**Hand-over after the visit to the regional search and rescue service**

They send people into collapsed buildings and old mine workings to look for casualties and bad air. They want a machine to go in first: a four-wheel search rover with a lidar and a depth camera, driven over a wireless link. They and their partner services would take about ten a year.

What they need:

- Map all round, out to 12 m. The camera looks from at least 300 mm above ground and is aimed by hand before the run.
- Measure temperature, humidity and gases of the outside air, not of the rover's own warm inside. Log satellite position in the open.
- Carry 4.8 kg of instruments or supplies on top, fixed down.
- Run at 0.5 m/s on the level. With full load, climb and cross a crest between two 30° slopes without grounding. Keep 40 mm clear under the lowest point. Turn round in an 800 mm passage.
- Stow in a vehicle locker 600 long, 520 wide and 430 mm high. Weigh no more than 6.5 kg without load, so one person carries it.
- Run on the packs they already own: 11.1 V, 10 Ah, 115 × 70 × 40 mm, 870 g. Their protection trips at 20 A, so 220 W is the ceiling. The crew changes packs on site with hand tools.
- Emergency stop to ISO 13850. A stop must not lose the map.
- Work in dust and dripping water, up to 35 °C.

Cost aim: about 2,500 euros in parts and labour, with no money for tooling.

We are a small builder of special machines, with milling, turning, welding, sheet-metal work, laser cutting, routing, several kinds of 3D printing and an electronics bench. Castings, mouldings, extrusions, composites, rubber parts, coatings and catalogue drives come from outside suppliers.

# The design

I size the drive for the heaviest machine the brief allows: 6.5 kg plus 4.8 kg of load, 11.3 kg in all.

**Turning in 800 mm**

Car-type steering at 35° lock on a 416 mm wheelbase sweeps more than 1.6 m, so it is out. I drive the left and right wheels separately and let them skid. The rover then needs only its own diagonal: √(456² + 541²) = 708 mm.

Skidding sets the torque. At a grip of 0.7 a tyre slips at 0.7 × 11.3 × 9.81 / 4 × 0.0625 = 1.21 Nm. A bought 37 mm gearmotor gives 1.23 Nm at 100 rpm, which on a 125 mm tyre is 0.65 m/s. A 200 rpm version with half the torque would run beyond its rating in a fully laden turn on the spot at that grip. The 30° slope asks less: 11.3 × 9.81 × 0.5 × 0.0625 / 4 = 0.87 Nm a wheel on average, with more on the lower pair.

The gearbox's shaft lies 7 mm off its middle. With the shaft low, the motor bracket clears the ground by 62.5 + 7 − 20 = 49.5 mm. With the shaft high it would be 35.5 mm, and with 100 mm wheels 37 mm, so both miss the 40 mm.

The wheel hangs on the gearbox shaft, 50 mm outside its face, on two bushes 22.5 mm apart. Laden to 10 kg and standing on two diagonal wheels, each carries 49 N. In a skid turn the tyre also takes 0.7 × 49 = 34 N sideways, at 62.5 mm radius. The short tail bush is the worse loaded: (49 × 51 + 34 × 62.5) / 22.5 = 206 N, or 6.9 MPa over 6 × 5 mm, before tooth load. Sintered bronze takes about 14 MPa at this slow speed, so I leave out an outboard bearing. But the 6 mm shaft sees (49 × 46 + 34 × 62.5) / 21.2 = 207 MPa, reversed with each turn of the wheel; its fatigue strength must be asked of the maker.

**Getting over the crest**

With a wheel on each 30° slope, the crest rises to 62.5 + 208 × 0.577 − 62.5 / 0.866 = 110 mm between the axles. A flat tub level with the underside of the axle plates, at 94 mm, would ground. So the body is an arch with its crown at 141 mm, standing on two cross plates. Each hollow leg takes the two motor drivers of its axle, which keeps the motor leads short. Pack and boards lie on the floor between the legs.

The satellite receiver lies in the bay, so a folded aluminium body would screen it. A moulded shell needs tooling that the cost aim excludes. I choose 6 mm acrylic, laser cut with tabs and slots, and printed PETG for the curved and bossed pieces. Polycarbonate is tougher, but it chars under the laser. Acrylic is notch-sensitive, so slot corners get 0.6 mm reliefs and its screws are drawn up lightly. Sheet thickness varies, so only the two driver trays set the spacing of the side plates. Floor, deck, sills and covers have 0.2 mm of play each side.

The cross plates are the loaded sheets. A wheel's 24.5 N acts 101 mm outside the middle of the side plate, where the slot leaves about 26.4 mm of width: 24.5 × 101 / (26.4 × 6² / 6) = 16 MPa, standing all day. That is too near crazing, so a printed brace at each corner carries part of the moment up into the side plate. How large a part, as PETG creeps, has still to be worked out, also at 49 N. Its foot has slotted holes, so it slides up to the plate whatever the plate's thickness. The same bolts hold the motor bracket, 2 mm S355 with one bend.

**Seeing past its own mast**

The bought scanner looks out at 285 mm. With its ball head straight on the deck, the 90 mm wide camera would stand in that beam, hide over 60° and sit too low at 278 mm. A 78 mm post lifts it to 356 mm and leaves only a 24 mm column, with the camera's lead behind it, in the beam. The load bolts to four M4 threads at 172 × 68 mm, in cleats under the deck's edges, and must stay under about 55 mm tall beside the mast.

**Outside air for the sensors**

Apart from four strap slots, the floor has one opening, a window under a foam filter. A 40 mm fan draws air through it, over the sensors in their own hood, then into the bay. It leaves by eight louvres in the rear cover, whose slots rise inward so that rain runs out. The gas sensor, which has heaters, comes last in the stream. A second fan sits on the computer's heat sink.

**A stop that keeps the map**

I limit each driver to 4.3 A: 4 × 4.3 + 2.5 = 19.7 A, or 219 W. Only the drivers hang on the rail that the stop opens, so the computer runs on. A relay and a transistor in series break that rail. Releasing the button starts nothing until a separate start button is pressed. The stop button stands on a yellow pod on the rear panel, and two printed props behind the panel take the blow.

**Leads, building and service**

Motor leads rise through a printed saddle that guards the plug, then through a hole in the cross plate, and keep a slack loop beside the driver. Camera and lidar leads pass a gripping grommet in the deck and loop round the pack. The deck can therefore be laid beside the rover, still plugged in.

Building starts with one side plate. Trays and floor go into it, then the second side plate, the axles from below, and braces, brackets and motors. Panes slide into the sills, and the shoulder covers close over them; the rear one has a pocket for a display. Deck, wheels and antennas come last. For a pack change, two M3 screws free the deck and two knobs lift it.

**Check against the brief**

- Mapping to 12 m: the scanner reaches it, but all-round view is missed. The post and the camera's lead hide a little over 20° to the rear, and the rover must turn to fill it. The scanner must move to a mast behind the camera and look out over it; at 369 + 41 = 410 mm high that still fits the locker. But the camera's plug, leaned over on the ball head, sweeps √(60² + 34²) = 69 mm round the post, and the deck ends 85 mm behind it, which leaves 16 mm for the mast. Camera, leads and lifting knobs have to be placed afresh with it.
- Camera height: met, 356 mm against 300; aimed by hand on a ball head.
- Outside air readings: to be tested, once the hood's 9 × 12 mm lead notch, which lets in bay air, is sealed. Satellite reception under the deck: to be tested.
- Load 4.8 kg: not shown until the braces' part is known. Whether the service's loads can sit centred and under 55 mm is to be asked.
- Speed: met, 0.65 m/s at the motors' 12 V and about 0.54 m/s at 10 V, for 0.5.
- Crest: met for clearance, 31 mm at mid-arch. Torque is open: with all the work on the lower pair, each wheel takes 2 × 0.87 = 1.74 Nm, over the rated 1.23, and how long its motor bears that has to be worked out. Grip of at least 0.58 is to be tested.
- Ground clearance: met, 49.5 mm under the brackets.
- Turning: met, 708 mm. Even swung straight out, the antennas stay inside that circle.
- Locker: met, 541 × 456 × 369 mm in 600 × 520 × 430, with the antennas folded and the camera level, under 400 mm high with it leaned.
- Mass: met, 5.2 kg of 6.5.
- Wireless link: to be tested underground; a lost link must also stop the rover.
- Power: open. 19.7 A or 219 W at 11.1 V is within the ceiling, but an error of 1.7% in the driver limits reaches 20 A. They must be measured, or set lower. Peak torque on all four wheels needs a pack over half full.
- Pack change: met with hand tools, but the load comes off first, and two screws over pack and fuses are slower than latches.
- Map kept after a stop: met in the circuit, as the computer's supply stays on. The power board is still drawn bare; relay, transistor and fuses must be added.
- ISO 13850: missed. The button latches, is red on yellow, and its release starts nothing. But there is no brake, so a stopped rover can roll away on a slope. Each motor must get a brake that springs shut when the drive rail opens. On the 30° slope the upper wheels may grip too little to help, so each brake has to hold at least 2 × 0.87 / 180 = 0.0097 Nm at the motor, and room for it beside the encoder has to be found. Its coil needs a contact of its own, as rolling motors feed that rail, and its holding current comes off the drivers' 4.3 A. Stopping, and holding on a slope, must then be tested, and the stop circuit's performance level, at least c, proven.
- Dust and drips: to be tested, at the motors and in the bay. The motors are sold with open vents, 4.7 to 26.5 mm behind the gearbox. Self-fusing silicone tape, wound on before the motor goes in, covers the can from 0.2 to 34.8 mm and closes them. It also stops the cooling air, so the motors' heat under load is to be tested too. Each encoder cap keeps a gap of 0.5 mm round its plug. These and the deck's 0.2 mm edge gaps need seals, which aren't in the model yet.
- 35 °C: to be tested; I expect the bay up to 9 K warmer than outside.
- Cost: not costed; parts and labour at ten a year must be added up before release. Sheet, prints and catalogue drives serve it, and nothing needs tooling.

Three weak spots stay open. The bracket yields across its upper screw holes at about 355 × 22.1 / 49 = 160 N on one wheel, which a laden drop of a few centimetres reaches; bracket, shaft and cross plate must be sized for a drop height to be asked of the service. A 250 N slap on the stop button uses, by my estimate, about half the short-term strength of panel and props, and needs a test. And brushed motors and a relay spark, so it must stay out of workings that may hold explosive gas. The service searches just such places, so that need is missed: drive, pack and electronics must be explosion-protected to directive 2014/34/EU, with mass and cost worked out afresh. First it has to be settled which equipment category the workings call for, and whether the service's own packs can still be used.

**Sparks, rolling away and a blind sector**

The model that follows has none of these three changes yet. All three hold up its release, as do the sums and parts still open above.

design.py (build123d, millimetres) builds the pieces and their assembly, and ends with product, the parts list, where each made piece names the folder of its shop programs. Its other words: bodies: what moves as one, the first standing still; joins: how the copies of a body hold; joints: a tree, each at 0 in the pose drawn; holds_by: the pair that keeps a setting, or hand, or load; couples: gears, screws, belts and cables; rolls: how it runs on the floor; cables: drawn only; order: each copy with the way it comes from, and how far; show: about six seconds of the product at work; along: threaded on before the wire is fixed; carries: the load of its use; yearly: how many are made in a year; spec: the ratings, loads, sizes and flows of such a product; turn: leaves its place by turning; drives: what moves each axis; tools: tool points with their payload; unit: two parts of one bought reducer or screw. Part 1 of 4:

FILE: design.py
"""A four-wheel, skid-steered search rover with lidar and depth camera.

An arch of laser-cut acrylic stands on two cross plates. Each plate carries two gearmotors,
and each leg holds their two drivers. A fan draws outside air over the sensors and through the bay.
The front is toward -y, the rover's left toward +x.
"""
import functools
import math

from build123d import *


# ---- Axes ----
TRACK = 396
WHEELBASE = 416
TYRE_D, TYRE_W = 125, 60
AXLE_Z = TYRE_D / 2
LIDAR_Y = -52.3
LIDAR_TURN = 26  # the head's window, from straight ahead
CAMERA_Y = 25
CAMERA_TILT = 30
ANTENNA_Y, ANTENNA_Z = -68, 193
ANTENNA_RISE = (23, 20)  # the right and left whip trail, this far above level

# ---- Fits and fixings ----
PLAY = 0.2  # each side of a pane or a printed tab
CUT_PLAY = 0.4  # between laser-cut tab and slot
SHEET_OVER = 0.4  # extruded acrylic may come this much thicker than its name
M4_CLEAR, M3_CLEAR, M25_CLEAR, M2_CLEAR = 4.5, 3.4, 2.8, 2.3
M3_PITCH, M4_PITCH = 0.5, 0.7
INSERT_D, INSERT_L = 4, 5  # heat-set insert M3
INSERT_HOLE = INSERT_L + 1.5
M4_INSERT_D, M4_INSERT_L = 5, 8
PILOT_D, PILOT_L, PILOT_BOSS = 2.3, 9.5, 7  # for a 2.9 mm thread-forming screw
LEAD_IN, TAB_LEAD_IN = 0.4, 0.8
RELIEF_R = 0.6  # in a slot's corners, against cracks
WALL = 1.8  # printed covers, four beads
TIP_R = 0.6  # on the prints' thin edges
PLUG_TIGHT = 0.04  # a plug's shell against its socket's springs

# ---- Arch ----
SHEET = 6
BODY_W = 200
INNER_W = BODY_W - 2 * SHEET
FREE_W = INNER_W - 2 * PLAY  # the trays alone space the side plates; floor, deck, sills and covers lie between them with play
FOOT_Z, BELLY_Z, DECK_Z = 100, 141, 224  # top of the cross plates, crown of the arch, top of the deck
SLOPE = 58
SHOULDER_R, ARCH_R = 65, 45
CROSS_L, CROSS_W = 300, 44
TOE_Y = WHEELBASE / 2 + CROSS_W / 2
FOOT_TAB = 16
SIN, COS = math.sin(math.radians(SLOPE)), math.cos(math.radians(SLOPE))
RISE = DECK_Z - FOOT_Z
LEG_T = CROSS_W * SIN  # a leg's thickness, square to its slope
SHOULDER_V = RISE / SIN - SHOULDER_R * math.tan(math.radians(SLOPE / 2))  # up the slope, where the shoulder's curve begins

# ---- Deck ----
DECK_L = 220
FINGER, FINGER_PITCH, FINGERS = 20, 40, 5
DECK_SCREW_X, DECK_SCREW_Y = 86, -21
DECK_PORT, DECK_PORT_AT = 16, (-14, 52)  # passes the camera's USB-C plug
GROMMET_FLANGE, GROMMET_BARB, GROMMET_NOSE = (20, 1.6), 0.6, 2.8
GROMMET_LEADS, GROMMET_GRIP, GROMMET_SLIT = [(-4, 4), (3, 3)], 0.4, 0.6  # camera and lidar lead: x, diameter
KNOB_X, KNOB_Y, KNOB_HOLE = 69, -50, 6.4
PAYLOAD_Y = 34  # four M4 fixings about the deck's middle, for a load that straddles the mast under the lidar's beam
CLEAT_EAR, CLEAT_BOSS, CLEAT_RAIL, CLEAT_DROP = (10, 24, 7), (24, 11.5, 14), (6, 4), 18  # length, height, thickness

# ---- Floor ----
FLOOR_L = 305
FLOOR_Z = BELLY_Z + 2 * SHEET  # its top
FLOOR_TAB, FLOOR_TAB_PITCH, FLOOR_TABS = 24, 100, 3
STRAP_X, STRAP_W, STRAP_T, STRAP_SLOT = 28, 16, 1.5, (18, 4.4)
PACK_PLAY, PACK_STOP, PACK_STOP_EDGE = 0.5, (14, 22, 22), 4  # a stop at each end of the pack: foot, height, length
PACK_STOP_SCREWS, TIE_EYE = (5, 13), (3.5, 13.5, 3)  # from its face, pitch; from its face, height, diameter

# ---- Air way: in through floor and filter, over the sensors, through the fan into the bay, and out at the rear cover's louvres ----
HOOD_AT, HOOD, HOOD_WALL = (64, -93), (56, 106, 28), 1.4
HOOD_ROOM = (HOOD[0] - 2 * HOOD_WALL, HOOD[1] - 2 * HOOD_WALL, HOOD[2] - HOOD_WALL)
FILTER, FILTER_LEDGE, FILTER_RIBS = (HOOD_ROOM[0], 20, 10), 2, 2
FILTER_Y = (FILTER[1] - HOOD_ROOM[1]) / 2  # along the hood, as are the next
MODULES_Y, INTAKE_Y, HOOD_NOTCH_Y, HOOD_NOTCH = -9.7, 31, 25, (9, 12)
FAN, FAN_T, FAN_PITCH, FAN_HOLE, FAN_BORE = 40, 10, 32, 3.5, 37.4  # 40 mm axial fan
FAN_HUB, FAN_BLADES, FAN_STRUTS, FAN_STRUT = 21, 7, 3, (3.8, 2)
LOUVRES, LOUVRE_V, LOUVRE_W, LOUVRE_PITCH, LOUVRE_X, LOUVRE_EDGE = 4, 105, 2.6, 4, (41, 85), 0.4
LOUVRE_RISE, LOUVRE_TOP = 10, 120  # the slots rise inward, so that rain runs out; the angle at which their thick wall ends

# ---- Panes, sills and shoulder covers: v runs up the slope from the toe, n inward from the outer face ----
PANE_T, PANE_N = 3, 2
SILL_V, BROW_V = 16.5, 96.5  # the pane's lower and upper edge in the clear
GROOVE, BACK_LIP = 3, 5.5
PANE_PLAY = (0.6, 0.8)  # across, and up the slope
FRAME_N = 7.4  # back of the lips
SILL_TAB, SILL_TAB_PITCH = 30, 75
SILL_SCREW_X, SILL_SCREW_IN = 38, 9
RIB_N, RIB_D, RIB_ANGLES, RIB_STUB = 8, 8.4, (93, 135), 8  # the shoulder cover's screw ribs
LEDGE = 5  # under the deck's end
DISPLAY_ANGLE, DISPLAY_SEAT_R, POCKET_PLAY, POCKET_FLOOR = 124, 46, 0.5, 2  # the display's pocket in the rear cover
STOP_V, SWITCH_V, CHARGE_V, CHARGE_X = 79, 51, 30.5, 9.5  # in the rear panel, with the start button opposite the charging socket
STOP_HOLE, SWITCH_HOLE, SMALL_HOLE, KEY_PLAY = 16.2, 20, 12.2, 0.3
POD, POD_CORNER, POD_ROOM, POD_SCREW_PITCH = (52, 30, 9), 4, 25, 43  # lifts the stop button until the panel keys its contact block
SWITCH_LAND = 2.2  # what a countersink leaves of the panel, for the switch's wings to snap behind

# ---- Driver trays ----
TRAY_V = (23.5, 90)  # back plate
CHEEK_T, CHEEK_N, CHEEK_V = 2, 8, 96.5
CHEEK_RIB = (7, 9)
RAIL_V, PROP_N = (26, 88), PANE_N + PANE_T + PLAY / 2  # here the cheeks rise to the pane, and carry it while its cover is off
SPIGOT_V, SPIGOT_D, SPIGOT_L = (34, 72), 5, 3  # locate the tray in both side plates, under the braces
DRIVER_X, DRIVER_V, DRIVER_N = 49.5, 56, 24.3  # middle of a driver's underside
DRIVER_HOLES = (58, 52)
WEB_V, WEB_T = 93, 3  # the rear tray's web, from cheek to cheek
PROP_X, PROP_T, PROP_V, PROP_FOOT = 15.5, 2, (66, 90), 8  # its props, each side of the stop button
WEB_PORT_N, WEB_PORT_H, PLUG_PORT_W, PANEL_PORT, SUPPLY_PORT = 21, 10, 20, (28, 8), (10, 4)
PANEL_LIFT = 3.5  # takes the panel out of its sill

# ---- Braces ----
BRACE_T = 5
BRACE_L = (CROSS_L - BODY_W) / 2
BRACE_TOP_V = 101  # centre of the wall's round top
BRACE_SCREW_V = (52, 92)
GUSSET_L, GUSSET_H = 30, 25
BOLT_X, BOLT_PITCH = (115, 140), 27  # through foot, cross plate and bracket
BOLT_SLIDE, FOOT_CORNER = 0.6, 4  # the foot's holes are slots, so that the brace slides up to the side plate whatever its thickness

# ---- Gearmotor, 37 mm class: six M3 on a 31 mm circle, 6 mm shaft with a flat ----
GEARBOX_D, GEARBOX_L = 37, 29
SHAFT_OFF = 7  # the shaft lies this far below the gearbox's middle
FACE_PCD, FACE_DEPTH = 31, 4
BOSS_D, BOSS_H = 12, 4
SHAFT_D, SHAFT_FLAT, SHAFT_L, FLAT_L = 6, 5.4, 32, 14
RUN_PLAY = 0.04  # off each shaft that runs in a bush
FRONT_PLATE, REAR_PLATE, SLEEVE = 6, 3, 1.5
BUSH_D, PIN_D, PIN_R = 8, 2, 9
TAIL_BUSH_L, TAIL_BOSS_D = 5, 9.4  # the output shaft's second bearing, on the rear plate
STAGES = [(0.3, 12, 48), (0.3, 14, 50), (0.35, 12, 42), (0.5, 10, 36)]  # module, pinion, wheel, from the motor on
STAGE_PITCH, STAGE_W = 4.8, 4.2
CAN_D, CAN_L, CAN_WALL, END_BELL = 29, 35, 1, 2.5
CAN_VENT, CAN_VENT_AT = (3, 10), 25
LANCE, LANCE_AT, LANCE_GAP, LANCE_BOW = (10, 1.2), 14, 5, 1.3  # magnet stop on one side
CAN_HOLE, CAN_HOLE_AT = 2.5, 6  # on the other side
TAPE_T, TAPE_TIGHT = 1, 0.04  # two layers, wound on stretched over all these openings
MAGNET_T, MAGNET_L, MAGNET_ARC = 3.5, 19, 130
ROTOR_SHAFT, ARMATURE_D, ARMATURE_L, POLES = 2.3, 19.2, 17, 5
WINDING_D, WINDING_L, COMMUTATOR = 16, 22, (7, 5.5)
CAP_D, CAP_L, CAP_WALL = 35, 17, 1.2
ENCODER_D, DISC_D, DISC_AT = 27.6, 20, 9  # board, and optical disc behind the can
MOTOR_PLUG, MOTOR_PLUG_AT, MOTOR_SOCKET_L = (9, 6, 8), 11.5, 3  # six poles, keyed: width, thickness, length; its nose from the motor's axis

# ---- Motor bracket, saddle and coupling ----
BRACKET_T, BRACKET_R = 2, 2
BRACKET_W, BRACKET_L, BRACKET_CORNER = 40, 42, 3
FACE_X = CROSS_L / 2 - BRACKET_T  # the gearbox's face
UNDER_PLATE = FOOT_Z - SHEET - AXLE_Z  # the cross plate's underside, above the shaft
BRACKET_KNEE = UNDER_PLATE - BRACKET_T - BRACKET_R  # where the bend begins
SADDLE_X = FACE_X - GEARBOX_L - CAN_L - CAP_L / 2
SADDLE_W, SADDLE_GAP = 31, 3  # the gap takes a degree of error in the bracket's bend, and its flex under load
SADDLE_CHANNEL, SADDLE_SCREW_IN, SADDLE_SCREW_PITCH = 11, 12, 9
DUCT_D = 9
HEX_AF, COUPLING_L, COUPLING_BORE_L = 12, 30, 11  # 12 mm wheel hexagon
COUPLING_THREAD, COUPLING_THREAD_L, COUPLING_CORE = 4, 11, 3.3
COUPLING_CHAMFER = 0.9
SET_SCREW_D, SET_SCREW_L, SET_SCREW_AT = 3, 4, 5.5
SET_SCREW_ANGLES = (90, 210)  # one on the shaft's flat, one on its round

# ---- Wheel: radius, offset from the middle plane ----
RIM_W, RIM_LIP_R, RIM_SEAT_R, RIM_BORE_R, RIM_LIP_T = 50, 31, 29, 27.5, 1.5
HUB_R, HUB_SOCKET, HUB_WEB = 10, 6, 3
HUB_Z = FACE_X + SHAFT_L - COUPLING_BORE_L + COUPLING_L - TRACK / 2  # the socket's floor
DISH_Z, DISH_T, SPOKES, SPOKE_GAP = 18, 3, 6, (12, 8)
CARCASS = [(31.2, 25), (38, 27.7), (46, 27.8), (53, 24)], 60, 16  # side wall, crown radius, half width of the crown
CHAMBER = [(RIM_SEAT_R, 20), (38, 25), (45, 25.2), (51, 22)], 57.3, 15
PITCHES = 20
LUGS = [[(1.2, -9.5), (7.5, -6.2), (6, -2.2), (1.2, -4.9)],
        [(1.2, 0.3), (7.5, 3.4), (11, -4.5), (14.5, -2.7), (9.5, 8.6), (1.2, 4.9)],
        [(15.5, 3.5), (18, -0.5), (23, 4), (27.5, 1), (27.5, 7.5), (23, 10.5)]]  # across, along the tread
SIDE_LUG = [(39, -8), (45.5, -10), (47, -2), (43, -1.5), (39.5, -3.5)]  # radius, along
LUG_TOPS = [(4, 62.2, 4), (8, 61.6, 9), (21, 57.6, 30)]  # offset, radius and lean of each lug's top
LUG_DEPTH, SIDE_LUG_H = 6, 4
SEAM_R, SEAM_W = 61.6, 1

# ---- Lidar and pedestal ----
PEDESTAL_H, PEDESTAL_T, COLUMN_D, COLUMN_BLEND = 30, 3, 18, 7
PEDESTAL_FOOT, PEDESTAL_TOP, PEDESTAL_WAIST = (78, 26), (72, 18), 8  # lobes: length, width
LIDAR_PCD, LIDAR_THREAD_L = 60, 4
LIDAR_D, LIDAR_BASE_H, LIDAR_H = 76, 19, 41
HEAD_D, HEAD_GAP, HEAD_EDGE = 72.5, 0.6, 10
LIDAR_WALL, LIDAR_BOSS, LIDAR_MOUTH = 2, (6, 6), 56
LIDAR_BEARING, LIDAR_BEARING_Z = (20, 32, 7), 10  # 6804
STATOR, STATOR_Z, STATOR_SLOTS = (24, 45, 5), 4, 12  # bore, outside, height
AIR_GAP, MAGNET_RING_T, OPTICS_BLOCK = 0.5, 3, 16
SCANNER_PARTS = [(-13, -9, 16, 12, 11), (16, -8, 9, 14, 11), (0, 18, 10, 10, 1.5)]  # image sensor, laser, signal chip
OPTICS_Z, VISOR, VISOR_FLOOR = 31, (56, 13), 27
RECEIVER, RECEIVER_X, EMITTER_D, EMITTER_X, OPTICS_DEPTH = (21, 8), -13, 7, 16, 3

# ---- Camera post, ball head and camera ----
POST_W, POST_H, POST_R = 24, 78, 3
POST_GUSSET = (17, 21, 10)  # reach, height, thickness
POST_BORE, POST_ROOF = 13, 6
POST_SCREW_PITCH = (16, 16)
POST_KEY_HOLE = 8  # in the deck, for the tripod screw's key
TRIPOD_D, TRIPOD_PITCH, TRIPOD_CLEAR = 6.35, 1.27, 6.8  # 1/4-20 UNC
TRIPOD_SCREW = (12.7, 9.5, 6.35, 4.76)  # length, head diameter and height, key
SOCKET = [(22, 14.5), (18, 26)]  # diameter, top of each step
BALL_D, BALL_Z, BALL_MOUTH = 13, 20.5, (5.3, 7.6)
SOCKET_FLOOR = 8.5
STEM_D, PLATFORM_D, PLATFORM_Z, PLATFORM_FLUTES, STUD_L = 4.6, 25, (36.5, 42), 30, 5
CLAMP_Z, CLAMP_D, CLAMP_KNOB = 11, 4, (13, 16, 4)  # knob: distance, diameter, thickness
CAMERA_L, CAMERA_H, CAMERA_DEPTH = 90, 25, 25  # depth camera: 1/4-20 below, two M3 at 45 behind, USB-C
CAMERA_EDGES, CAMERA_BACK_PITCH = (2.5, 5), 45
GLASS, GLASS_T = (82, 17), 1
LENSES = [(-32.5, 8), (-11.5, 9), (17.5, 8), (33, 5.5)]  # x, diameter
CAMERA_VENT, CAMERA_VENTS = (7, 1.2, 1.5), 7
CAMERA_PORT_Y, CAMERA_PORT_X = 4, -43

# ---- Knobs and antennas ----
KNOB_D, KNOB_T, KNOB_LOBES, KNOB_STEM = 20, 4.5, 5, (8.5, 10.5)
KNOB_THREAD, KNOB_STUD_L = 6, 20
SMA_D, SMA_PITCH, SMA_HOLE, SMA_L = 6.35, 0.706, 6.5, 13  # RP-SMA, 1/4-36
SMA_AF, SMA_NUT_T, SMA_BARREL = 8, 2, (3, 6)
ANTENNA_BASE, KNUCKLE_D, KNUCKLE_AT, KNUCKLE_TONGUE = (11, 19), 9.4, 31, 4
WHIP = [(5.6, 6), (5.8, 12), (5.6, 85), (3.6, 115), (2.8, 163), (1.8, 165)]  # radius, distance from the knuckle

# ---- Boards: parts are x, y, length, width, height; cans are x, y, diameter, height ----
PCB = 1.6
STANDOFF_H, SPACER_H = 10, 5
DRIVER = (64, 58)
DRIVER_CHIPS = [(16, -11, 9, 9, 1.4), (23, -23, 6, 7, 4), (14.5, -23, 4, 6, 6), (-2, 13, 5, 4, 1.6), (14, 6, 9, 4, 1.6), (3, 2, 4, 9, 1.6),
                *[(-22 + 7 * i, -3 + 8 * j, 5, 6, 1.2) for i in range(3) for j in range(-1, 1)], (26, 12, 3, 3, 2), (26, -2, 3, 10, 1)]
DRIVER_CANS = [(-24, 14, 7, 7.7), (-12.5, 14, 7, 7.7), (-2, 23, 5, 5.4)]
DRIVER_CHIP_CAPS = [(x, y, 1.2, 2, 0.9) for y in (-1.5, 11.5) for x in range(9, 23, 3)] + [(x, 2, 1.2, 2, 0.9) for x in range(-27, -4, 3)]
DRIVER_PINS, DRIVER_PIN_PITCH, DRIVER_PIN, WASHER_T = 7, 2.54, (0.8, 4, 2), 0.5
DRIVER_PLUG = (15, 28, 18, 16, 6)
TERMINAL_Y, TERMINAL_DEPTH, TERMINAL_WIRE_Z = -23, 8, 3.5
POWER_POLES = [-15 + 5.08 * (k - 1.5) for k in range(4)]  # motor +, motor -, supply +, supply -
ENCODER_POLES = [2.7 + 3.81 * (k - 1.5) for k in range(4)]
COMPUTER_AT, COMPUTER = (-50, -97), (100, 80)
COMPUTER_HOLES = [(x, y) for x in (-46, 40) for y in (-23, 35)]  # 86 x 58
COMPUTER_PARTS = [(-42, -34, 9, 14, 11), (-24, -32.5, 18, 17, 18), (-4, -32, 14.5, 18, 16), (13, -32, 14.5, 18, 16), (29, -31.5, 16, 19, 13.5),
                  (46.5, 8, 5, 51, 8.5), (-3, 12, 66, 38, 8)]
COMPUTER_PORTS_Y, USB_X, USB_Z, JACK_AT = -41, (-4, 13), (4.4, 12.9), (-42, 6.5)
SINK, SINK_AT, SINK_FINS, SINK_THREAD_L = (59, 40, 19), (-3, 12, 8), 12, 6  # four M3 take its fan
SINK_TOP = PCB + SINK_AT[2] + SINK[2]
CONTROLLER_AT, CONTROLLER = (-60, 95), (101.6, 53.3)
CONTROLLER_HOLES = [(-36.8, -24.1), (-35.5, 24.1), (39.4, 24.1), (45.7, -24.1)]
CONTROLLER_PARTS = [(-48.8, 11.4, 16, 12, 11), (-46.5, -19, 12, 9, 11), (2, 24.1, 66, 2.5, 8.5), (9, -24.1, 64, 2.5, 8.5), (45.7, 0, 5, 40, 8.5), (6, 0, 14, 14, 1.2)]
CONVERTER_AT, CONVERTER, CONVERTER_HOLES = (-3, 88), (53, 60), (46, 53)
CONVERTER_PARTS = [(0, -25, 10.2, 8, 10), (0, 25, 10.2, 8, 10), (-21, 0, 11, 42, 22), (21, 0, 11, 42, 22)]
CONVERTER_CANS = [(0, 0, 22, 13), (-7, 16, 8, 14), (7, 16, 8, 14), (-7, -16, 8, 14), (7, -16, 8, 14)]
POWER_AT, POWER, POWER_HOLES, POWER_CORNER = (59, 94), (64, 104), (56, 96), 3
POWER_HOLE_D = 3.2
OUTLETS = {"pack": [(-7.8, -45), (-15, -45)],
           **{name: [(-27, y), (-27, y + 3.96)] for name, y in (("charge", -38), ("switch", -26), ("converter", -15), ("stop", -4))},
           **{name: [(-27, y), (-27, y + 2.5)] for name, y in (("start", 8), ("sense", 17))},
           **{f"driver {k + 1}": [(-19.5 + 13 * k, 36), (-19.5 + 13 * k, 41)] for k in range(4)}}  # the power board's pins, plus first
MODULE, MODULE_PITCH = (20, 40), 32  # air, humidity and satellite modules
MODULE_SOCKET = (10, 8, 5.5)
AIR_AT, HUMIDITY_AT = [(HOOD_AT[0] + s * (MODULE[0] + 1) / 2, HOOD_AT[1] + MODULES_Y) for s in (1, -1)]  # first in the stream
GAS_AT, GAS = (HOOD_AT[0], HOOD_AT[1] + INTAKE_Y), (40, 40)  # last, under the fan, as it has heaters
SATELLITE_AT, IMU_AT, IMU, IMU_PITCH = (-83, -16), (8, -52), (22, 17), 16
DISPLAY, DISPLAY_SCREEN, DISPLAY_PITCH, DISPLAY_PORT_Z = (72, 57, 12), (49, 37), 61, 5
PACK = (115, 70, 40)  # twelve 18650 cells, 3S4P
USB_A, USB_B, USB_C = (12, 4.5, 10), (8, 7.3, 9), (8.3, 2.5, 6.5)  # shell: width, height, length
GRIP_A, GRIP_B, GRIP_C = (15, 7.5, 22), (12, 11, 20), (12, 6.4, 17)
BARREL, BARREL_GRIP = (5.5, 9.5), (9, 22)  # DC plug 5.5 x 2.1
ADAPTER = (15, 7.5, 32)

# ---- Rear panel fittings ----
STOP_D, STOP_BARREL_L, STOP_COLLAR, STOP_COLLAR_H = 16, 9.5, 20, 5  # M16 x 1, for panels to 3.5
STOP_HEAD, STOP_HEAD_H, STOP_RISE, STOP_TRAVEL = 30, 14, 27, 4
STOP_NUT, STOP_NUT_H, STOP_COUPLING_H, STOP_CORNER, STOP_DEPTH = 20, 4, 6, 2, 28
STOP_BLOCK, STOP_TAB = (8.8, 17.8), (2.8, 0.5, 6)
STOP_TAB_PITCH = STOP_BLOCK[1] - 1.6 * STOP_TAB[0]
SWITCH_BEZEL, SWITCH_LIP, SWITCH_DEPTH, SWITCH_PANELS = 23, 2, 14, (0.8, 2.5)  # thinnest and thickest panel
SWITCH_BALL, SWITCH_TIP, SWITCH_TAB, SWITCH_TAB_PITCH = 16.6, 10, (4.8, 0.8, 8), 7
SWITCH_KEY = (2, 10.7)  # the rib that keeps it from turning: width, radius
CHARGE_D, CHARGE_FLATS, CHARGE_BORE, CHARGE_FLANGE, CHARGE_NUT = 12, 11, 9.6, (15, 2), (14, 2)  # GX12, M12 x 1
CHARGE_FRONT, CHARGE_BACK, CHARGE_CUP, CHARGE_PIN, CHARGE_PIN_PITCH = 9.5, 6.5, 3.5, 1, 5.4  # lengths from the panel's back
CHARGE_COLLAR = (10.6, 2)  # by which the shell holds its insulator
START_D, START_PITCH, START_THREAD_L, START_DEPTH, START_HEAD, START_NUT = 12, 0.75, 12, 18, (14, 1.5), (14, 3)
START_BUTTON, START_TRAVEL, START_TAB, START_TAB_PITCH = (9, 2.8), 1.5, (0.5, 2.2, 5), 5
NUT_DROP = 2  # each button's nut, as sold, lies this far behind the panel's front

UP = (Align.CENTER, Align.CENTER, Align.MIN)
DOWN = (Align.CENTER, Align.CENTER, Align.MAX)
SIDES = (-1, 1)


def leg(v, n):
    """A point of a leg's section, from its toe: inward and upward."""
    return v * COS + n * SIN, v * SIN - n * COS


def polar(radius, angle, centre=(0, 0)):
    return centre[0] + radius * math.cos(math.radians(angle)), centre[1] + radius * math.sin(math.radians(angle))


def grid(pitch, centre=(0, 0)):
    return [(centre[0] + i * pitch[0] / 2, centre[1] + j * pitch[1] / 2) for i in SIDES for j in SIDES]


def quarter_turned(points, centre):
    return [(centre[0] - y, centre[1] + x) for x, y in points]


SHOULDER_CENTRE = leg(SHOULDER_V, SHOULDER_R)
RIBS = [polar(SHOULDER_R - RIB_N, angle, SHOULDER_CENTRE) for angle in RIB_ANGLES]
BRACE_SCREWS = [leg(v, LEG_T / 2) for v in BRACE_SCREW_V]
FACE_HOLES = [polar(FACE_PCD / 2, 60 * k, (0, SHAFT_OFF)) for k in range(6)]
POST_SCREWS = grid(POST_SCREW_PITCH)
LIDAR_HOLES = [polar(LIDAR_PCD / 2, 90 * k) for k in range(4)]
M3_POSTS = [*quarter_turned(CONTROLLER_HOLES, CONTROLLER_AT), *grid(CONVERTER_HOLES, CONVERTER_AT), *grid(POWER_HOLES, POWER_AT)]
M25_POSTS = quarter_turned(COMPUTER_HOLES, COMPUTER_AT)
MODULE_POSTS = [*[(x, y + s * MODULE_PITCH / 2) for x, y in (AIR_AT, HUMIDITY_AT, SATELLITE_AT, GAS_AT) for s in SIDES],
                *[(IMU_AT[0] + s * IMU_PITCH / 2, IMU_AT[1]) for s in SIDES]]
PAYLOAD_HOLES = grid((2 * DECK_SCREW_X, 2 * PAYLOAD_Y))
FAN_HOLES = grid((FAN_PITCH, FAN_PITCH))
HOOD_BOSSES = [(s * (HOOD[0] - PILOT_BOSS) / 2, 0) for s in SIDES]
HOOD_SCREWS = [(HOOD_AT[0] + x, HOOD_AT[1] + y) for x, y in HOOD_BOSSES]
PACK_STOP_X = PACK[0] / 2 + PACK_PLAY
PACK_SCREWS = grid((2 * (PACK_STOP_X + PACK_STOP_SCREWS[0]), PACK_STOP_SCREWS[1]))
DISPLAY_SEAT = Plane(origin=(*polar(DISPLAY_SEAT_R, DISPLAY_ANGLE, SHOULDER_CENTRE), 0), x_dir=(0, 0, 1), z_dir=(*polar(1, DISPLAY_ANGLE), 0))
DISPLAY_PORT = Plane(origin=(DISPLAY[0] / 2, 0, DISPLAY_PORT_Z), x_dir=(0, 1, 0), z_dir=(1, 0, 0))


def gear_centres():
    """The axes of motor pinion, three cluster gears and output gear, on the gearbox's face."""
    apart = [module * (pinion + wheel) / 2 for module, pinion, wheel in STAGES]
    angle = math.degrees(math.acos((PIN_R ** 2 + SHAFT_OFF ** 2 - apart[3] ** 2) / (2 * PIN_R * SHAFT_OFF))) - 90
    angles = [angle]
    for distance in (apart[2], apart[1]):
        angles.insert(0, angles[0] + 2 * math.degrees(math.asin(distance / 2 / PIN_R)))
    return [(0, SHAFT_OFF), *[polar(PIN_R, a, (0, SHAFT_OFF)) for a in angles], (0, 0)]


GEAR_AT = gear_centres()
STAGE_Z = [REAR_PLATE - GEARBOX_L + 0.6 + STAGE_PITCH * k for k in range(len(STAGES))]


# ======== Laser-cut acrylic ========

def mortise(length, width):
    """The slot for a tab, with play and relieved corners."""
    with BuildSketch() as slot:
        Rectangle(length + CUT_PLAY, width + CUT_PLAY)
        with GridLocations(length + CUT_PLAY, width + CUT_PLAY, 2, 2):
            Circle(RELIEF_R)
    return slot.sketch


def make_side_plate():
    floor_slot = mortise(FLOOR_TAB, SHEET)
    belly = BELLY_Z - FOOT_Z
    heel = TOE_Y - CROSS_W
    half = [(heel - belly * COS / SIN, belly), (heel, 0), (TOE_Y, 0), (TOE_Y - RISE * COS / SIN, RISE)]
    with BuildPart() as plate:
        with BuildSketch() as outline:
            Polygon(*half, *[(-y, z) for y, z in reversed(half)], align=None)
            fillet(outline.vertices().group_by(Axis.Y)[-1], SHOULDER_R)
            fillet(outline.vertices().filter_by(lambda v: abs(v.Y - belly) < 0.01), ARCH_R)
            with GridLocations(WHEELBASE, 0, 2, 1):
                Rectangle(FOOT_TAB, SHEET, align=(Align.CENTER, Align.MAX))
            with Locations((0, RISE)), GridLocations(FINGER_PITCH, 0, FINGERS, 1):
                Rectangle(FINGER + CUT_PLAY, 2 * SHEET, mode=Mode.SUBTRACT)
            with Locations((0, FLOOR_Z - FOOT_Z - SHEET / 2 + CUT_PLAY / 2)), GridLocations(FLOOR_TAB_PITCH, 0, FLOOR_TABS, 1):
                add(floor_slot, mode=Mode.SUBTRACT)
            chamfer(outline.vertices().group_by(Axis.Y)[0], TAB_LEAD_IN)
        extrude(amount=SHEET)
        with Locations(*[(s * (TOE_Y - y), z, SHEET) for y, z in BRACE_SCREWS + RIBS for s in SIDES]):
            Hole(M3_CLEAR / 2)
        with Locations(*[(s * (TOE_Y - y), z, SHEET) for y, z in [leg(v, LEG_T / 2) for v in SPIGOT_V] for s in SIDES]):
            Hole(SPIGOT_D / 2 + PLAY)
        with Locations((0, RISE - SHEET - CLEAT_DROP, SHEET)), GridLocations(2 * PAYLOAD_Y, 0, 2, 1):
            Hole(M3_CLEAR / 2)
        with Locations((ANTENNA_Y, ANTENNA_Z - FOOT_Z, SHEET)):
            Hole(SMA_HOLE / 2)
    return plate.part


def make_deck():
    with BuildPart() as deck:
        with BuildSketch():
            Rectangle(FREE_W, DECK_L - CUT_PLAY)
            with GridLocations(0, FINGER_PITCH, 1, FINGERS):
                Rectangle(BODY_W, FINGER)
            with Locations(DECK_PORT_AT):
                Circle(DECK_PORT / 2, mode=Mode.SUBTRACT)
        extrude(amount=SHEET)
        with Locations((0, DECK_SCREW_Y, SHEET)), GridLocations(2 * DECK_SCREW_X, 0, 2, 1):
            Hole(M3_CLEAR / 2)
        with Locations((0, 0, SHEET)), Locations(*PAYLOAD_HOLES):
            Hole(M4_CLEAR / 2)
        with Locations((0, LIDAR_Y, SHEET)), Locations(*LIDAR_HOLES):
            Hole(M3_CLEAR / 2)
        with Locations((0, KNOB_Y, SHEET)), GridLocations(2 * KNOB_X, 0, 2, 1):
            Hole(KNOB_HOLE / 2)
        with Locations((0, CAMERA_Y, SHEET)):
            Hole(POST_KEY_HOLE / 2)
            with Locations(*POST_SCREWS):
                Hole(M3_CLEAR / 2)
    return deck.part


def make_floor():
    """Closed under the pack and the boards; its one window lies under the filter and the sensor hood."""
    with BuildPart() as floor:
        with BuildSketch() as outline:
            Rectangle(FREE_W, FLOOR_L)
            with GridLocations(0, FLOOR_TAB_PITCH, 1, FLOOR_TABS):
                Rectangle(BODY_W, FLOOR_TAB)
            chamfer(outline.vertices().filter_by(lambda v: abs(v.X) > INNER_W / 2), TAB_LEAD_IN)
            with Locations((HOOD_AT[0], HOOD_AT[1] + FILTER_Y)):
                RectangleRounded(FILTER[0] - 2 * FILTER_LEDGE, FILTER[1] - 2 * FILTER_LEDGE, SHEET / 2, mode=Mode.SUBTRACT)
            with GridLocations(2 * STRAP_X, PACK[1] + STRAP_SLOT[1], 2, 2):
                RectangleRounded(*STRAP_SLOT, 1, mode=Mode.SUBTRACT)
        extrude(amount=SHEET)
        for places, d in ((M3_POSTS + HOOD_SCREWS + PACK_SCREWS, M3_CLEAR), (M25_POSTS + MODULE_POSTS, M25_CLEAR)):
            with Locations((0, 0, SHEET)), Locations(*places):
                Hole(d / 2)
    return floor.part


def make_cross_plate():
    foot_slot = mortise(SHEET + SHEET_OVER, FOOT_TAB)
    with BuildPart() as plate:
        with BuildSketch():
            Rectangle(CROSS_L, CROSS_W)
            with GridLocations(BODY_W - SHEET + SHEET_OVER, 0, 2, 1):
                add(foot_slot, mode=Mode.SUBTRACT)
            with Locations((0, -CROSS_W / 2)), GridLocations(SILL_TAB_PITCH, 0, 3, 1):
                Rectangle(SILL_TAB + 2 * PLAY, 2 * (SHEET + PLAY), mode=Mode.SUBTRACT)
        extrude(amount=SHEET)
        with Locations((0, 0, SHEET)):
            for x in BOLT_X:
                with GridLocations(2 * x, BOLT_PITCH, 2, 2):
                    Hole(M3_CLEAR / 2)
            with Locations((0, SILL_SCREW_IN - CROSS_W / 2)), GridLocations(2 * SILL_SCREW_X, 0, 2, 1):
                Hole(M3_CLEAR / 2)
            with GridLocations(2 * SADDLE_X, 0, 2, 1):
                Hole(DUCT_D / 2)
                with Locations((0, SADDLE_SCREW_IN)), GridLocations(SADDLE_SCREW_PITCH, 0, 2, 1):
                    Hole(M3_CLEAR / 2)
    return plate.part


def make_window():
    with BuildPart() as pane:
        with BuildSketch():
            with Locations((0, SILL_V - GROOVE)):
                Rectangle(INNER_W - PANE_PLAY[0], BROW_V - SILL_V + 2 * GROOVE - PANE_PLAY[1], align=(Align.CENTER, Align.MIN))
        extrude(amount=PANE_T)
    return pane.part


def make_rear_panel():
    """Each fitting that a hand twists is keyed: the stop button by its square block, the switch by its rib, the socket by its flats."""
    with BuildPart() as panel:
        add(make_window())
        with BuildSketch():
            with Locations((CHARGE_X, CHARGE_V)):
                Circle(SMALL_HOLE / 2)
                Rectangle(SMALL_HOLE, CHARGE_FLATS + KEY_PLAY, mode=Mode.INTERSECT)
            with Locations((-CHARGE_X, CHARGE_V)):
                Circle(SMALL_HOLE / 2)
            with Locations((0, STOP_V)):
                RectangleRounded(STOP_COLLAR + KEY_PLAY, STOP_COLLAR + KEY_PLAY, STOP_CORNER)
                with GridLocations(POD_SCREW_PITCH, 0, 2, 1):
                    Circle(M3_CLEAR / 2)
            with Locations((0, SWITCH_V)):
                Rectangle(SWITCH_KEY[0] + KEY_PLAY, SWITCH_KEY[1] + KEY_PLAY, align=(Align.CENTER, Align.MIN))
        extrude(amount=PANE_T, mode=Mode.SUBTRACT)
        with Locations(Location((0, SWITCH_V, 0), (180, 0, 0))):
            CounterSinkHole(SWITCH_HOLE / 2, SWITCH_HOLE / 2 + PANE_T - SWITCH_LAND, counter_sink_angle=90)
    return panel.part


# ======== Printed pieces ========

def groove(edge, way):
    """The lips that take a pane's edge, from the outer face to the back of the frame."""
    front, back = PANE_N - PLAY, PANE_N + PANE_T + PLAY
    floor, lip = edge - way * GROOVE, edge + way * BACK_LIP
    return [leg(edge, 0), leg(edge, front - LEAD_IN), leg(edge - way * LEAD_IN, front), leg(floor, front), leg(floor, back),
            leg(lip - way * LEAD_IN, back), leg(lip, back + LEAD_IN), leg(lip, FRAME_N)]


def shoulder_section(ribs):
    """The cover's skin with the pane's groove and the deck's ledge, and the screw ribs of these numbers."""
    lips = groove(BROW_V, -1)
    end, top = TOE_Y - DECK_L / 2, (SHOULDER_CENTRE[0], RISE)
    with BuildSketch() as section:
        with BuildLine():
            Polyline(leg(SHOULDER_V, 0), *lips, leg(BROW_V + GROOVE + WALL, FRAME_N), leg(SHOULDER_V, WALL))
            RadiusArc(leg(SHOULDER_V, WALL), (top[0], RISE - WALL), SHOULDER_R - WALL)
            Polyline((top[0], RISE - WALL), (top[0], RISE - SHEET - WALL), (end + LEDGE, RISE - SHEET - WALL), (end + LEDGE, RISE - SHEET),
                     (end, RISE - SHEET), (end, RISE), top)
            RadiusArc(leg(SHOULDER_V, 0), top, SHOULDER_R)
        make_face()
        fillet([section.vertices().sort_by(axis)[0] for axis in (Axis.X, Axis.Y)], TIP_R)
        for k in ribs:
            with Locations(RIBS[k]):
                Circle(RIB_D / 2)
                Rectangle(RIB_N - WALL / 2, RIB_D, rotation=RIB_ANGLES[k], align=(Align.MIN, Align.CENTER))
    return section.sketch


def lip_lead_ins():
    """Bevels both ends of the cover's back lip, which is first between the side plates."""
    with Locations(Location(leg(BROW_V - BACK_LIP, 0), SLOPE)), Locations(*[(0, 0, s * FREE_W / 2) for s in SIDES]):
        Box(2 * TAB_LEAD_IN, 3 * FRAME_N, 2 * TAB_LEAD_IN, rotation=(0, 45, 0), mode=Mode.SUBTRACT)


def make_shoulder_cover():
    section = shoulder_section(ribs=(0, 1))
    with BuildPart() as cover:
        with BuildSketch():
            add(section)
            with Locations(*RIBS):
                Circle(INSERT_D / 2, mode=Mode.SUBTRACT)
        extrude(amount=FREE_W / 2, both=True)
        lip_lead_ins()
    return cover.part


def make_rear_cover():
    """The shoulder cover with a pocket for the display, and louvres each side of it."""
    section, ends = shoulder_section(ribs=(0,)), shoulder_section(ribs=(0, 1))
    pocket = [size + 2 * POCKET_PLAY for size in DISPLAY[:2]]
    outer, inner, low = SHOULDER_R - WALL / 2, SHOULDER_R - FRAME_N, BROW_V + GROOVE + WALL
    with BuildPart() as cover:
        with BuildSketch(DISPLAY_SEAT.offset(-POCKET_FLOOR)):
            Rectangle(pocket[0] + 2 * WALL, pocket[1] + 2 * WALL)
        extrude(amount=SHOULDER_R)
        with Locations(SHOULDER_CENTRE):
            Cylinder(outer, FREE_W, mode=Mode.INTERSECT)
        with BuildSketch():
            with BuildLine():  # the louvres' thick wall
                Polyline(leg(SHOULDER_V, WALL / 2), leg(low, WALL / 2), leg(low, FRAME_N), leg(SHOULDER_V, FRAME_N))
                RadiusArc(leg(SHOULDER_V, FRAME_N), polar(inner, LOUVRE_TOP, SHOULDER_CENTRE), inner)
                Line(polar(inner, LOUVRE_TOP, SHOULDER_CENTRE), polar(outer, LOUVRE_TOP, SHOULDER_CENTRE))
                RadiusArc(leg(SHOULDER_V, WALL / 2), polar(outer, LOUVRE_TOP, SHOULDER_CENTRE), outer)
            make_face()
            add(section)
        extrude(amount=FREE_W / 2, both=True)
        for s in SIDES:
            extrude(Pos(0, 0, s * FREE_W / 2) * ends, amount=RIB_STUB, dir=(0, 0, -s))
        with Locations(*[Location((x, y, s * FREE_W / 2), (90 - 90 * s, 0, 0)) for x, y in RIBS for s in SIDES]):
            Hole(INSERT_D / 2, INSERT_HOLE)
        with Locations(DISPLAY_SEAT):
            Box(*pocket, SHOULDER_R, align=UP, mode=Mode.SUBTRACT)
            with GridLocations(DISPLAY_PITCH, 0, 2, 1):
                Hole(M2_CLEAR / 2, POCKET_FLOOR)
            with Locations(DISPLAY_PORT):
                Box(GRIP_C[0] + 1, GRIP_C[1] + 1, 2 * WALL, align=UP, mode=Mode.SUBTRACT)
        with BuildSketch(*[Plane.XY.offset(s * sum(LOUVRE_X) / 2) for s in SIDES]):
            with Locations(Location(leg(LOUVRE_V, 0), LOUVRE_RISE)), GridLocations(0, LOUVRE_PITCH, 1, LOUVRES, align=Align.MIN):
                Rectangle(SHOULDER_R, LOUVRE_W)
        extrude(amount=(LOUVRE_X[1] - LOUVRE_X[0]) / 2, both=True, mode=Mode.SUBTRACT)
        fillet(cover.edges(Select.NEW).filter_by(Axis.Z), LOUVRE_EDGE)
        lip_lead_ins()
    return cover.part


@functools.cache
def make_sill():
    toe, back = leg(2 * TIP_R, 0), leg(SILL_V - GROOVE, FRAME_N)
    with BuildPart() as sill:
        with BuildSketch() as section:
            Polygon(toe, (toe[0], 0), (back[0], 0), back, *reversed(groove(SILL_V, 1)), align=None)
            fillet([section.vertices().sort_by(axis)[-1] for axis in (Axis.X, Axis.Y)], TIP_R)
        extrude(amount=FREE_W / 2, both=True)
        with Locations(*[((SHEET + toe[0]) / 2, -SHEET / 2, k * SILL_TAB_PITCH) for k in (-1, 0, 1)]):
            Box(SHEET - toe[0], SHEET, SILL_TAB)
        chamfer(sill.edges().group_by(Axis.Y)[0], TAB_LEAD_IN)
        with Locations(*[Location((SILL_SCREW_IN, 0, s * SILL_SCREW_X), (90, 0, 0)) for s in SIDES]):
            Hole(INSERT_D / 2, INSERT_HOLE)
    return sill.part


def cheek_places(up_the_slope):
    return [Location((s * INNER_W / 2, v, LEG_T / 2), (0, s * 90, 0)) for v in up_the_slope for s in SIDES]


def tray_insert_holes():
    with Locations(*cheek_places(BRACE_SCREW_V)):
        Hole(INSERT_D / 2, CHEEK_RIB[0] + 1)


@functools.cache
def make_driver_tray():
    """Lies on its back: x across the rover, y up the slope, z toward the pane."""
    low, high = TRAY_V
    with BuildPart() as tray:
        with BuildSketch():
            with Locations((0, low)):
                Rectangle(INNER_W, high - low, align=(Align.CENTER, Align.MIN))
        extrude(amount=WALL)
        with BuildSketch():
            with Locations((0, low)), GridLocations(INNER_W - CHEEK_T, 0, 2, 1):
                Rectangle(CHEEK_T, CHEEK_V - low, align=(Align.CENTER, Align.MIN))
        extrude(amount=LEG_T - CHEEK_N)
        with BuildSketch(*[Plane.YZ.offset(s * (INNER_W - CHEEK_T) / 2) for s in SIDES]):
            with Locations((sum(RAIL_V) / 2, LEG_T - CHEEK_N)):
                Trapezoid(RAIL_V[1] - RAIL_V[0], CHEEK_N - PROP_N, 30, align=(Align.CENTER, Align.MIN))
        extrude(amount=CHEEK_T / 2, both=True)
        with Locations(*cheek_places(SPIGOT_V)):
            Cylinder(SPIGOT_D / 2, SPIGOT_L, align=UP)
        chamfer([edge for end in (0, -1) for edge in tray.edges().group_by(Axis.X)[end]], TAB_LEAD_IN)
        with BuildSketch():
            with Locations(*[(0, v) for v in BRACE_SCREW_V]), GridLocations(INNER_W - CHEEK_RIB[0], 0, 2, 1):
                Rectangle(*CHEEK_RIB)
        extrude(amount=LEG_T / 2 + CHEEK_RIB[1] / 2)
        bosses = [p for s in SIDES for p in grid(DRIVER_HOLES, (s * DRIVER_X, DRIVER_V))]
        with Locations(*bosses):
            Cylinder(PILOT_BOSS / 2, LEG_T - DRIVER_N, align=UP)
        with Locations((0, 0, LEG_T - DRIVER_N)), Locations(*bosses):
            CounterSinkHole(PILOT_D / 2, PILOT_D / 2 + LEAD_IN, PILOT_L, 90)
        tray_insert_holes()
    return tray.part


def make_rear_tray():
    """The driver tray with two props behind the panel, which lead a blow on the stop button into a web and the cross plate."""
    drivers = [s * DRIVER_X for s in SIDES]
    web_h, prop_h = LEG_T - FRAME_N - PLAY, LEG_T - PROP_N
    foot = [((LEG_T - z) * COS / SIN, z) for z in (PROP_FOOT, 0)]
    with BuildPart() as tray:
        add(make_driver_tray())
        with Locations((0, WEB_V + WEB_T)):
            Box(INNER_W - 2 * CHEEK_RIB[0], WEB_V + WEB_T - TRAY_V[1], WALL, align=(Align.CENTER, Align.MAX, Align.MIN))
        with BuildSketch(Plane.XZ.offset(-WEB_V)):
            Rectangle(INNER_W - 2 * CHEEK_T, web_h, align=(Align.CENTER, Align.MIN))
            with Locations(*[(x + DRIVER_PLUG[0], LEG_T - WEB_PORT_N) for x in drivers]):
                RectangleRounded(PLUG_PORT_W, WEB_PORT_H, 2, mode=Mode.SUBTRACT)
            with Locations((0, WALL + PANEL_PORT[1] / 2)):
                Rectangle(*PANEL_PORT, mode=Mode.SUBTRACT)
            with Locations(*[(x + sum(POWER_POLES[2:]) / 2, WALL + SUPPLY_PORT[1] / 2) for x in drivers]):
                Rectangle(*SUPPLY_PORT, mode=Mode.SUBTRACT)
        extrude(amount=-WEB_T)
        with BuildSketch(*[Plane.YZ.offset(s * PROP_X) for s in SIDES]):
            Polygon(*foot, (WEB_V, 0), (WEB_V, web_h), (PROP_V[1], web_h), (PROP_V[1], prop_h), (PROP_V[0], prop_h), align=None)
        extrude(amount=PROP_T / 2, both=True)
        tray_insert_holes()
    return tray.part


@functools.cache
def make_brace():
    """The wall lies on z = 0, against the side plate; the foot lies on y = 0."""
    with BuildPart() as brace:
        with BuildSketch():
            Polygon((0, 0), (CROSS_W, 0), leg(BRACE_TOP_V, LEG_T), leg(BRACE_TOP_V, 0), align=None)
            with Locations(leg(BRACE_TOP_V, LEG_T / 2)):
                Circle(LEG_T / 2)
        extrude(amount=BRACE_T)
        with BuildSketch():
            Polygon((0, 0), (CROSS_W, 0), (CROSS_W, BRACE_T), leg(BRACE_T / SIN, 0), align=None)
        extrude(amount=BRACE_L)
        fillet(brace.edges().filter_by(Axis.Z).sort_by(Axis.X)[0], TIP_R)
        chamfer(brace.edges().group_by(Axis.Z)[-1].sort_by(Axis.X)[-1], FOOT_CORNER)
        with BuildSketch(Plane.YZ.offset(CROSS_W / 2 - BRACE_T / 2)):
            Polygon((BRACE_T, BRACE_T), (BRACE_T + GUSSET_H, BRACE_T), (BRACE_T, BRACE_T + GUSSET_L), align=None)
        extrude(amount=BRACE_T)
        with Locations((0, 0, BRACE_T)), Locations(*BRACE_SCREWS):
            Hole(M3_CLEAR / 2, BRACE_T)
        with BuildSketch(Plane.XZ):
            with Locations(*[(CROSS_W / 2, x - BODY_W / 2) for x in BOLT_X]), GridLocations(BOLT_PITCH, 0, 2, 1):
                SlotCenterToCenter(2 * BOLT_SLIDE, M3_CLEAR, rotation=90)
        extrude(amount=-BRACE_T, mode=Mode.SUBTRACT)
    return brace.part


@functools.cache
def make_mirrored_brace():
    with BuildPart() as brace:
        add(make_brace())
        mirror(about=Plane.XY, mode=Mode.REPLACE)
    return brace.part

def make_deck_cleat():
    """Holds the deck and the payload to a side plate, and fits either side. Its back lies on z = 0; the deck lies on y = 0."""
    hung = (Align.CENTER, Align.MAX, Align.MIN)
    with BuildPart() as cleat:
        Box(2 * PAYLOAD_Y, *CLEAT_RAIL, align=hung)
        with GridLocations(2 * PAYLOAD_Y, 0, 2, 1):
            Box(*CLEAT_EAR, align=hung)
        fillet(cleat.edges().filter_by(Axis.Z).group_by(Axis.Y)[0], 3)
        with GridLocations(2 * PAYLOAD_Y + CLEAT_EAR[0] - CLEAT_BOSS[0], 0, 2, 1):
            Box(*CLEAT_BOSS, align=hung)
        with Locations((0, -CLEAT_DROP, CLEAT_EAR[2])), GridLocations(2 * PAYLOAD_Y, 0, 2, 1):
            Hole(INSERT_D / 2)
        with Locations(Location((0, 0, INNER_W / 2 - DECK_SCREW_X), (-90, 0, 0))):
            with GridLocations(2 * abs(DECK_SCREW_Y), 0, 2, 1):
                Hole(INSERT_D / 2, INSERT_HOLE)
            with GridLocations(2 * PAYLOAD_Y, 0, 2, 1):
                Hole(M4_INSERT_D / 2, M4_INSERT_L + 1.5)
    return cleat.part


def make_motor_saddle():
    """Guards the motor's plug and leads, and fits either side. It stands clear of the cap and is open below and at its inner end (-z), so the motor passes with its plug in."""
    top = UNDER_PLATE - SHAFT_OFF
    with BuildPart() as saddle:
        with BuildSketch() as section:
            Rectangle(SADDLE_W, top, align=(Align.CENTER, Align.MIN))
            Circle(CAP_D / 2 + SADDLE_GAP, mode=Mode.SUBTRACT)
            fillet(section.vertices().group_by(Axis.Y)[0], TIP_R)
        extrude(amount=CAP_L / 2, both=True)
        with Locations((0, 0, DUCT_D / 2)):
            Box(SADDLE_CHANNEL, 2 * top, CAP_L, align=DOWN, mode=Mode.SUBTRACT)
        with Locations(Location((0, top, 0), (-90, 0, 0))), GridLocations(2 * SADDLE_SCREW_IN, SADDLE_SCREW_PITCH, 2, 2):
            Hole(PILOT_D / 2, top)
    return saddle.part


def make_pack_stop():
    """Its face lies on x = 0 and its foot on y = 0; the eye takes a tie for the leads that pass beside the pack."""
    foot, height, length = PACK_STOP
    with BuildPart() as stop:
        with BuildSketch() as section:
            Polygon((0, 0), (foot, 0), (foot, PACK_STOP_EDGE), (PACK_STOP_EDGE, height), (0, height), align=None)
            chamfer(section.vertices().group_by(Axis.Y)[-1].sort_by(Axis.X)[0], 2 * TAB_LEAD_IN)
            with Locations(TIE_EYE[:2]):
                Circle(TIE_EYE[2] / 2, mode=Mode.SUBTRACT)
        extrude(amount=length / 2, both=True)
        with Locations(Location((PACK_STOP_SCREWS[0], 0, 0), (90, 0, 0))), GridLocations(0, PACK_STOP_SCREWS[1], 1, 2):
            CounterSinkHole(PILOT_D / 2, PILOT_D / 2 + LEAD_IN, PILOT_L, 90)
    return stop.part


def make_sensor_hood():
    """Stands on the floor, at z = 0, and shuts the sensors off from the bay. All the fan's air passes the filter, a low wall and then the sensors."""
    width, length, height = HOOD_ROOM
    with BuildPart() as hood:
        Box(*HOOD, align=UP)
        fillet(hood.edges().filter_by(Axis.Z), HOOD_WALL)
        Box(*HOOD_ROOM, align=UP, mode=Mode.SUBTRACT)
        with Locations((0, FILTER_Y + (FILTER[1] + HOOD_WALL) / 2)):
            Box(width, HOOD_WALL, FILTER[2] + HOOD_WALL, align=UP)
        with Locations((0, FILTER_Y + HOOD_WALL / 2, height)), GridLocations(width / (FILTER_RIBS + 1), 0, FILTER_RIBS, 1):
            Box(HOOD_WALL, FILTER[1] + HOOD_WALL, height - FILTER[2], align=DOWN)  # hold the filter down
        with Locations(*HOOD_BOSSES):
            Cylinder(PILOT_BOSS / 2, height, align=UP)
            Box(PILOT_BOSS, PILOT_BOSS / 2, height, align=UP)
        with Locations(*HOOD_BOSSES), Locations(Rot(180, 0, 0)):
            CounterSinkHole(PILOT_D / 2, PILOT_D / 2 + LEAD_IN, PILOT_L, 90)
        with Locations((0, INTAKE_Y, HOOD[2])):
            Hole(FAN_BORE / 2, HOOD_WALL)
            with Locations(*FAN_HOLES):
                Cylinder(PILOT_BOSS / 2, PILOT_L, align=DOWN)
                Hole(PILOT_D / 2, PILOT_L)
        with Locations((-width / 2, HOOD_NOTCH_Y)):
            Box(2 * HOOD_WALL, *HOOD_NOTCH, align=UP, mode=Mode.SUBTRACT)  # for the sensors' leads
    return hood.part


def make_stop_pod():
    """The stop button's yellow ground. Its rim lies on the rear panel, at z = 0."""
    with BuildPart() as pod:
        with BuildSketch():
            RectangleRounded(*POD[:2], POD_CORNER)
            Circle(STOP_HOLE / 2, mode=Mode.SUBTRACT)
        extrude(amount=POD[2])
        chamfer(pod.faces().sort_by(Axis.Z)[-1].outer_wire().edges(), TAB_LEAD_IN)
        Cylinder(POD_ROOM / 2, POD[2] - PANE_T, align=UP, mode=Mode.SUBTRACT)
        with Locations(Rot(180, 0, 0)), GridLocations(POD_SCREW_PITCH, 0, 2, 1):
            CounterSinkHole(PILOT_D / 2, PILOT_D / 2 + LEAD_IN, POD[2] - WALL, 90)
    return pod.part


def clover(length, width):
    with BuildSketch() as lobes:
        SlotOverall(length, width)
        SlotOverall(length, width, rotation=90)
        fillet(lobes.vertices().sort_by_distance((0, 0, 0))[:4], PEDESTAL_WAIST)
        with Locations(*LIDAR_HOLES):
            Circle(M3_CLEAR / 2, mode=Mode.SUBTRACT)
    return lobes.sketch


def make_lidar_pedestal():
    foot, top = clover(*PEDESTAL_FOOT), clover(*PEDESTAL_TOP)
    with BuildPart() as pedestal:
        extrude(foot, amount=PEDESTAL_T)
        Cylinder(COLUMN_D / 2, PEDESTAL_H, align=UP)
        fillet(pedestal.edges(Select.NEW), COLUMN_BLEND)
        extrude(Pos(0, 0, PEDESTAL_H - PEDESTAL_T) * top, amount=PEDESTAL_T)
    return pedestal.part


def make_camera_post():
    reach, height, thick = POST_GUSSET
    with BuildPart() as post:
        with BuildSketch():
            RectangleRounded(POST_W, POST_W, POST_R)
        extrude(amount=POST_H)
        chamfer(post.edges().group_by(Axis.Z)[-1], 1)
        with BuildSketch(Plane.XZ):
            Polygon((-POST_W / 2 - reach, 0), (POST_W / 2 + reach, 0), (POST_W / 2 + reach, 1), (POST_W / 2, height), (-POST_W / 2, height),
                    (-POST_W / 2 - reach, 1), align=None)
        extrude(amount=thick / 2, both=True)
        Cylinder(POST_BORE / 2, POST_H - POST_ROOF, align=UP, mode=Mode.SUBTRACT)
        Cylinder(TRIPOD_CLEAR / 2, POST_H, align=UP, mode=Mode.SUBTRACT)
        with Locations(*POST_SCREWS):
            Cylinder(INSERT_D / 2, INSERT_HOLE, align=UP, mode=Mode.SUBTRACT)
    return post.part


# ======== Metal pieces and the power board ========

def make_motor_bracket():
    """The gearbox's face lies on z = 0, its shaft on the z axis; the flange runs back over the motor."""
    with BuildPart() as bracket:
        with BuildSketch():
            with Locations((0, SHAFT_OFF)):
                Circle(BRACKET_W / 2)
                Rectangle(BRACKET_W, BRACKET_KNEE - SHAFT_OFF, align=(Align.CENTER, Align.MIN))
            Circle(BOSS_D / 2 + PLAY, mode=Mode.SUBTRACT)
            with Locations(*FACE_HOLES):
                Circle(M3_CLEAR / 2, mode=Mode.SUBTRACT)
        extrude(amount=BRACKET_T)
        revolve(bracket.faces().sort_by(Axis.Y)[-1], Axis((0, BRACKET_KNEE, -BRACKET_R), (-1, 0, 0)), 90)
        with BuildSketch(Plane.XZ.offset(-UNDER_PLATE)) as flange:
            with Locations((0, -BRACKET_R)):
                Rectangle(BRACKET_W, BRACKET_L - BRACKET_T - BRACKET_R, align=(Align.CENTER, Align.MAX))
            fillet(flange.vertices().group_by(Axis.Y)[0], BRACKET_CORNER)
            with Locations(*[(0, x - FACE_X) for x in BOLT_X]), GridLocations(BOLT_PITCH, 0, 2, 1):
                Circle(M3_CLEAR / 2, mode=Mode.SUBTRACT)
        extrude(amount=BRACKET_T)
    return bracket.part


def set_screw_seat(angle, radius):
    return Location(Plane(origin=(*polar(radius, angle), SET_SCREW_AT), x_dir=(0, 0, 1), z_dir=(*polar(1, angle), 0)))


def make_coupling():
    corner = HEX_AF / math.sqrt(3)
    land = corner - COUPLING_CHAMFER
    with BuildPart() as coupling:
        with BuildSketch(Plane.XZ):
            Polygon((SHAFT_D / 2 + LEAD_IN, 0), (land, 0), (corner + 1, COUPLING_CHAMFER + 1), (corner + 1, COUPLING_L - COUPLING_CHAMFER - 1), (land, COUPLING_L),
                    (COUPLING_THREAD / 2 + LEAD_IN, COUPLING_L), (COUPLING_THREAD / 2, COUPLING_L - LEAD_IN),
                    (COUPLING_THREAD / 2, COUPLING_L - COUPLING_THREAD_L), (COUPLING_CORE / 2, COUPLING_L - COUPLING_THREAD_L),
                    (COUPLING_CORE / 2, COUPLING_BORE_L), (SHAFT_D / 2, COUPLING_BORE_L), (SHAFT_D / 2, LEAD_IN), align=None)
        revolve(axis=Axis.Z)
        with BuildSketch():
            RegularPolygon(HEX_AF / 2, 6, major_radius=False)
        extrude(amount=COUPLING_L, mode=Mode.INTERSECT)
        with Locations(*[set_screw_seat(angle, 0) for angle in SET_SCREW_ANGLES]):
            Cylinder(SET_SCREW_D / 2, HEX_AF, align=UP, mode=Mode.SUBTRACT)
    return coupling.part


def make_power_board():
    with BuildPart() as board:
        with BuildSketch():
            RectangleRounded(*POWER, POWER_CORNER)
            with Locations(*grid(POWER_HOLES)):
                Circle(POWER_HOLE_D / 2, mode=Mode.SUBTRACT)
        extrude(amount=PCB)
    return board.part


# ======== Bought: wheel ========

def tyre_section(wall, crown_r, shoulder_z):
    """A ring's section through side wall, shoulder and crown, alike on both sides."""
    shoulder = math.sqrt(crown_r ** 2 - shoulder_z ** 2)
    with BuildSketch(Plane.XZ) as section:
        with BuildLine():
            for s in SIDES:
                bead, belly, edge, corner = [(r, s * z) for r, z in wall]
                ThreePointArc(bead, belly, edge)
                ThreePointArc(edge, corner, (shoulder, s * shoulder_z))
            ThreePointArc((shoulder, shoulder_z), (crown_r, 0), (shoulder, -shoulder_z))
            Line(bead, (bead[0], -bead[1]))
        make_face()
    return section.sketch


def tread_pitch():
    """The lugs of one pitch; the pattern is the same either way round."""
    with BuildPart() as lugs:
        for s in SIDES:
            for lug, (offset, radius, lean) in zip(LUGS, LUG_TOPS):
                top = Plane(origin=(radius, 0, s * offset), x_dir=(0, 1, 0), z_dir=Vector(1, 0, 0).rotate(Axis.Y, -s * lean))
                with BuildSketch(top):
                    Polygon(*[(s * along, s * (across - offset)) for across, along in reversed(lug)], align=None)
                extrude(amount=LUG_DEPTH, dir=-top.z_dir)
        for s in SIDES:
            with BuildSketch(Plane.XY.offset(s * TYRE_W / 2)):
                Polygon(*[(r, s * along) for r, along in SIDE_LUG[::s]], align=None)
            extrude(amount=SIDE_LUG_H, dir=(0, 0, -s))
    return lugs.part
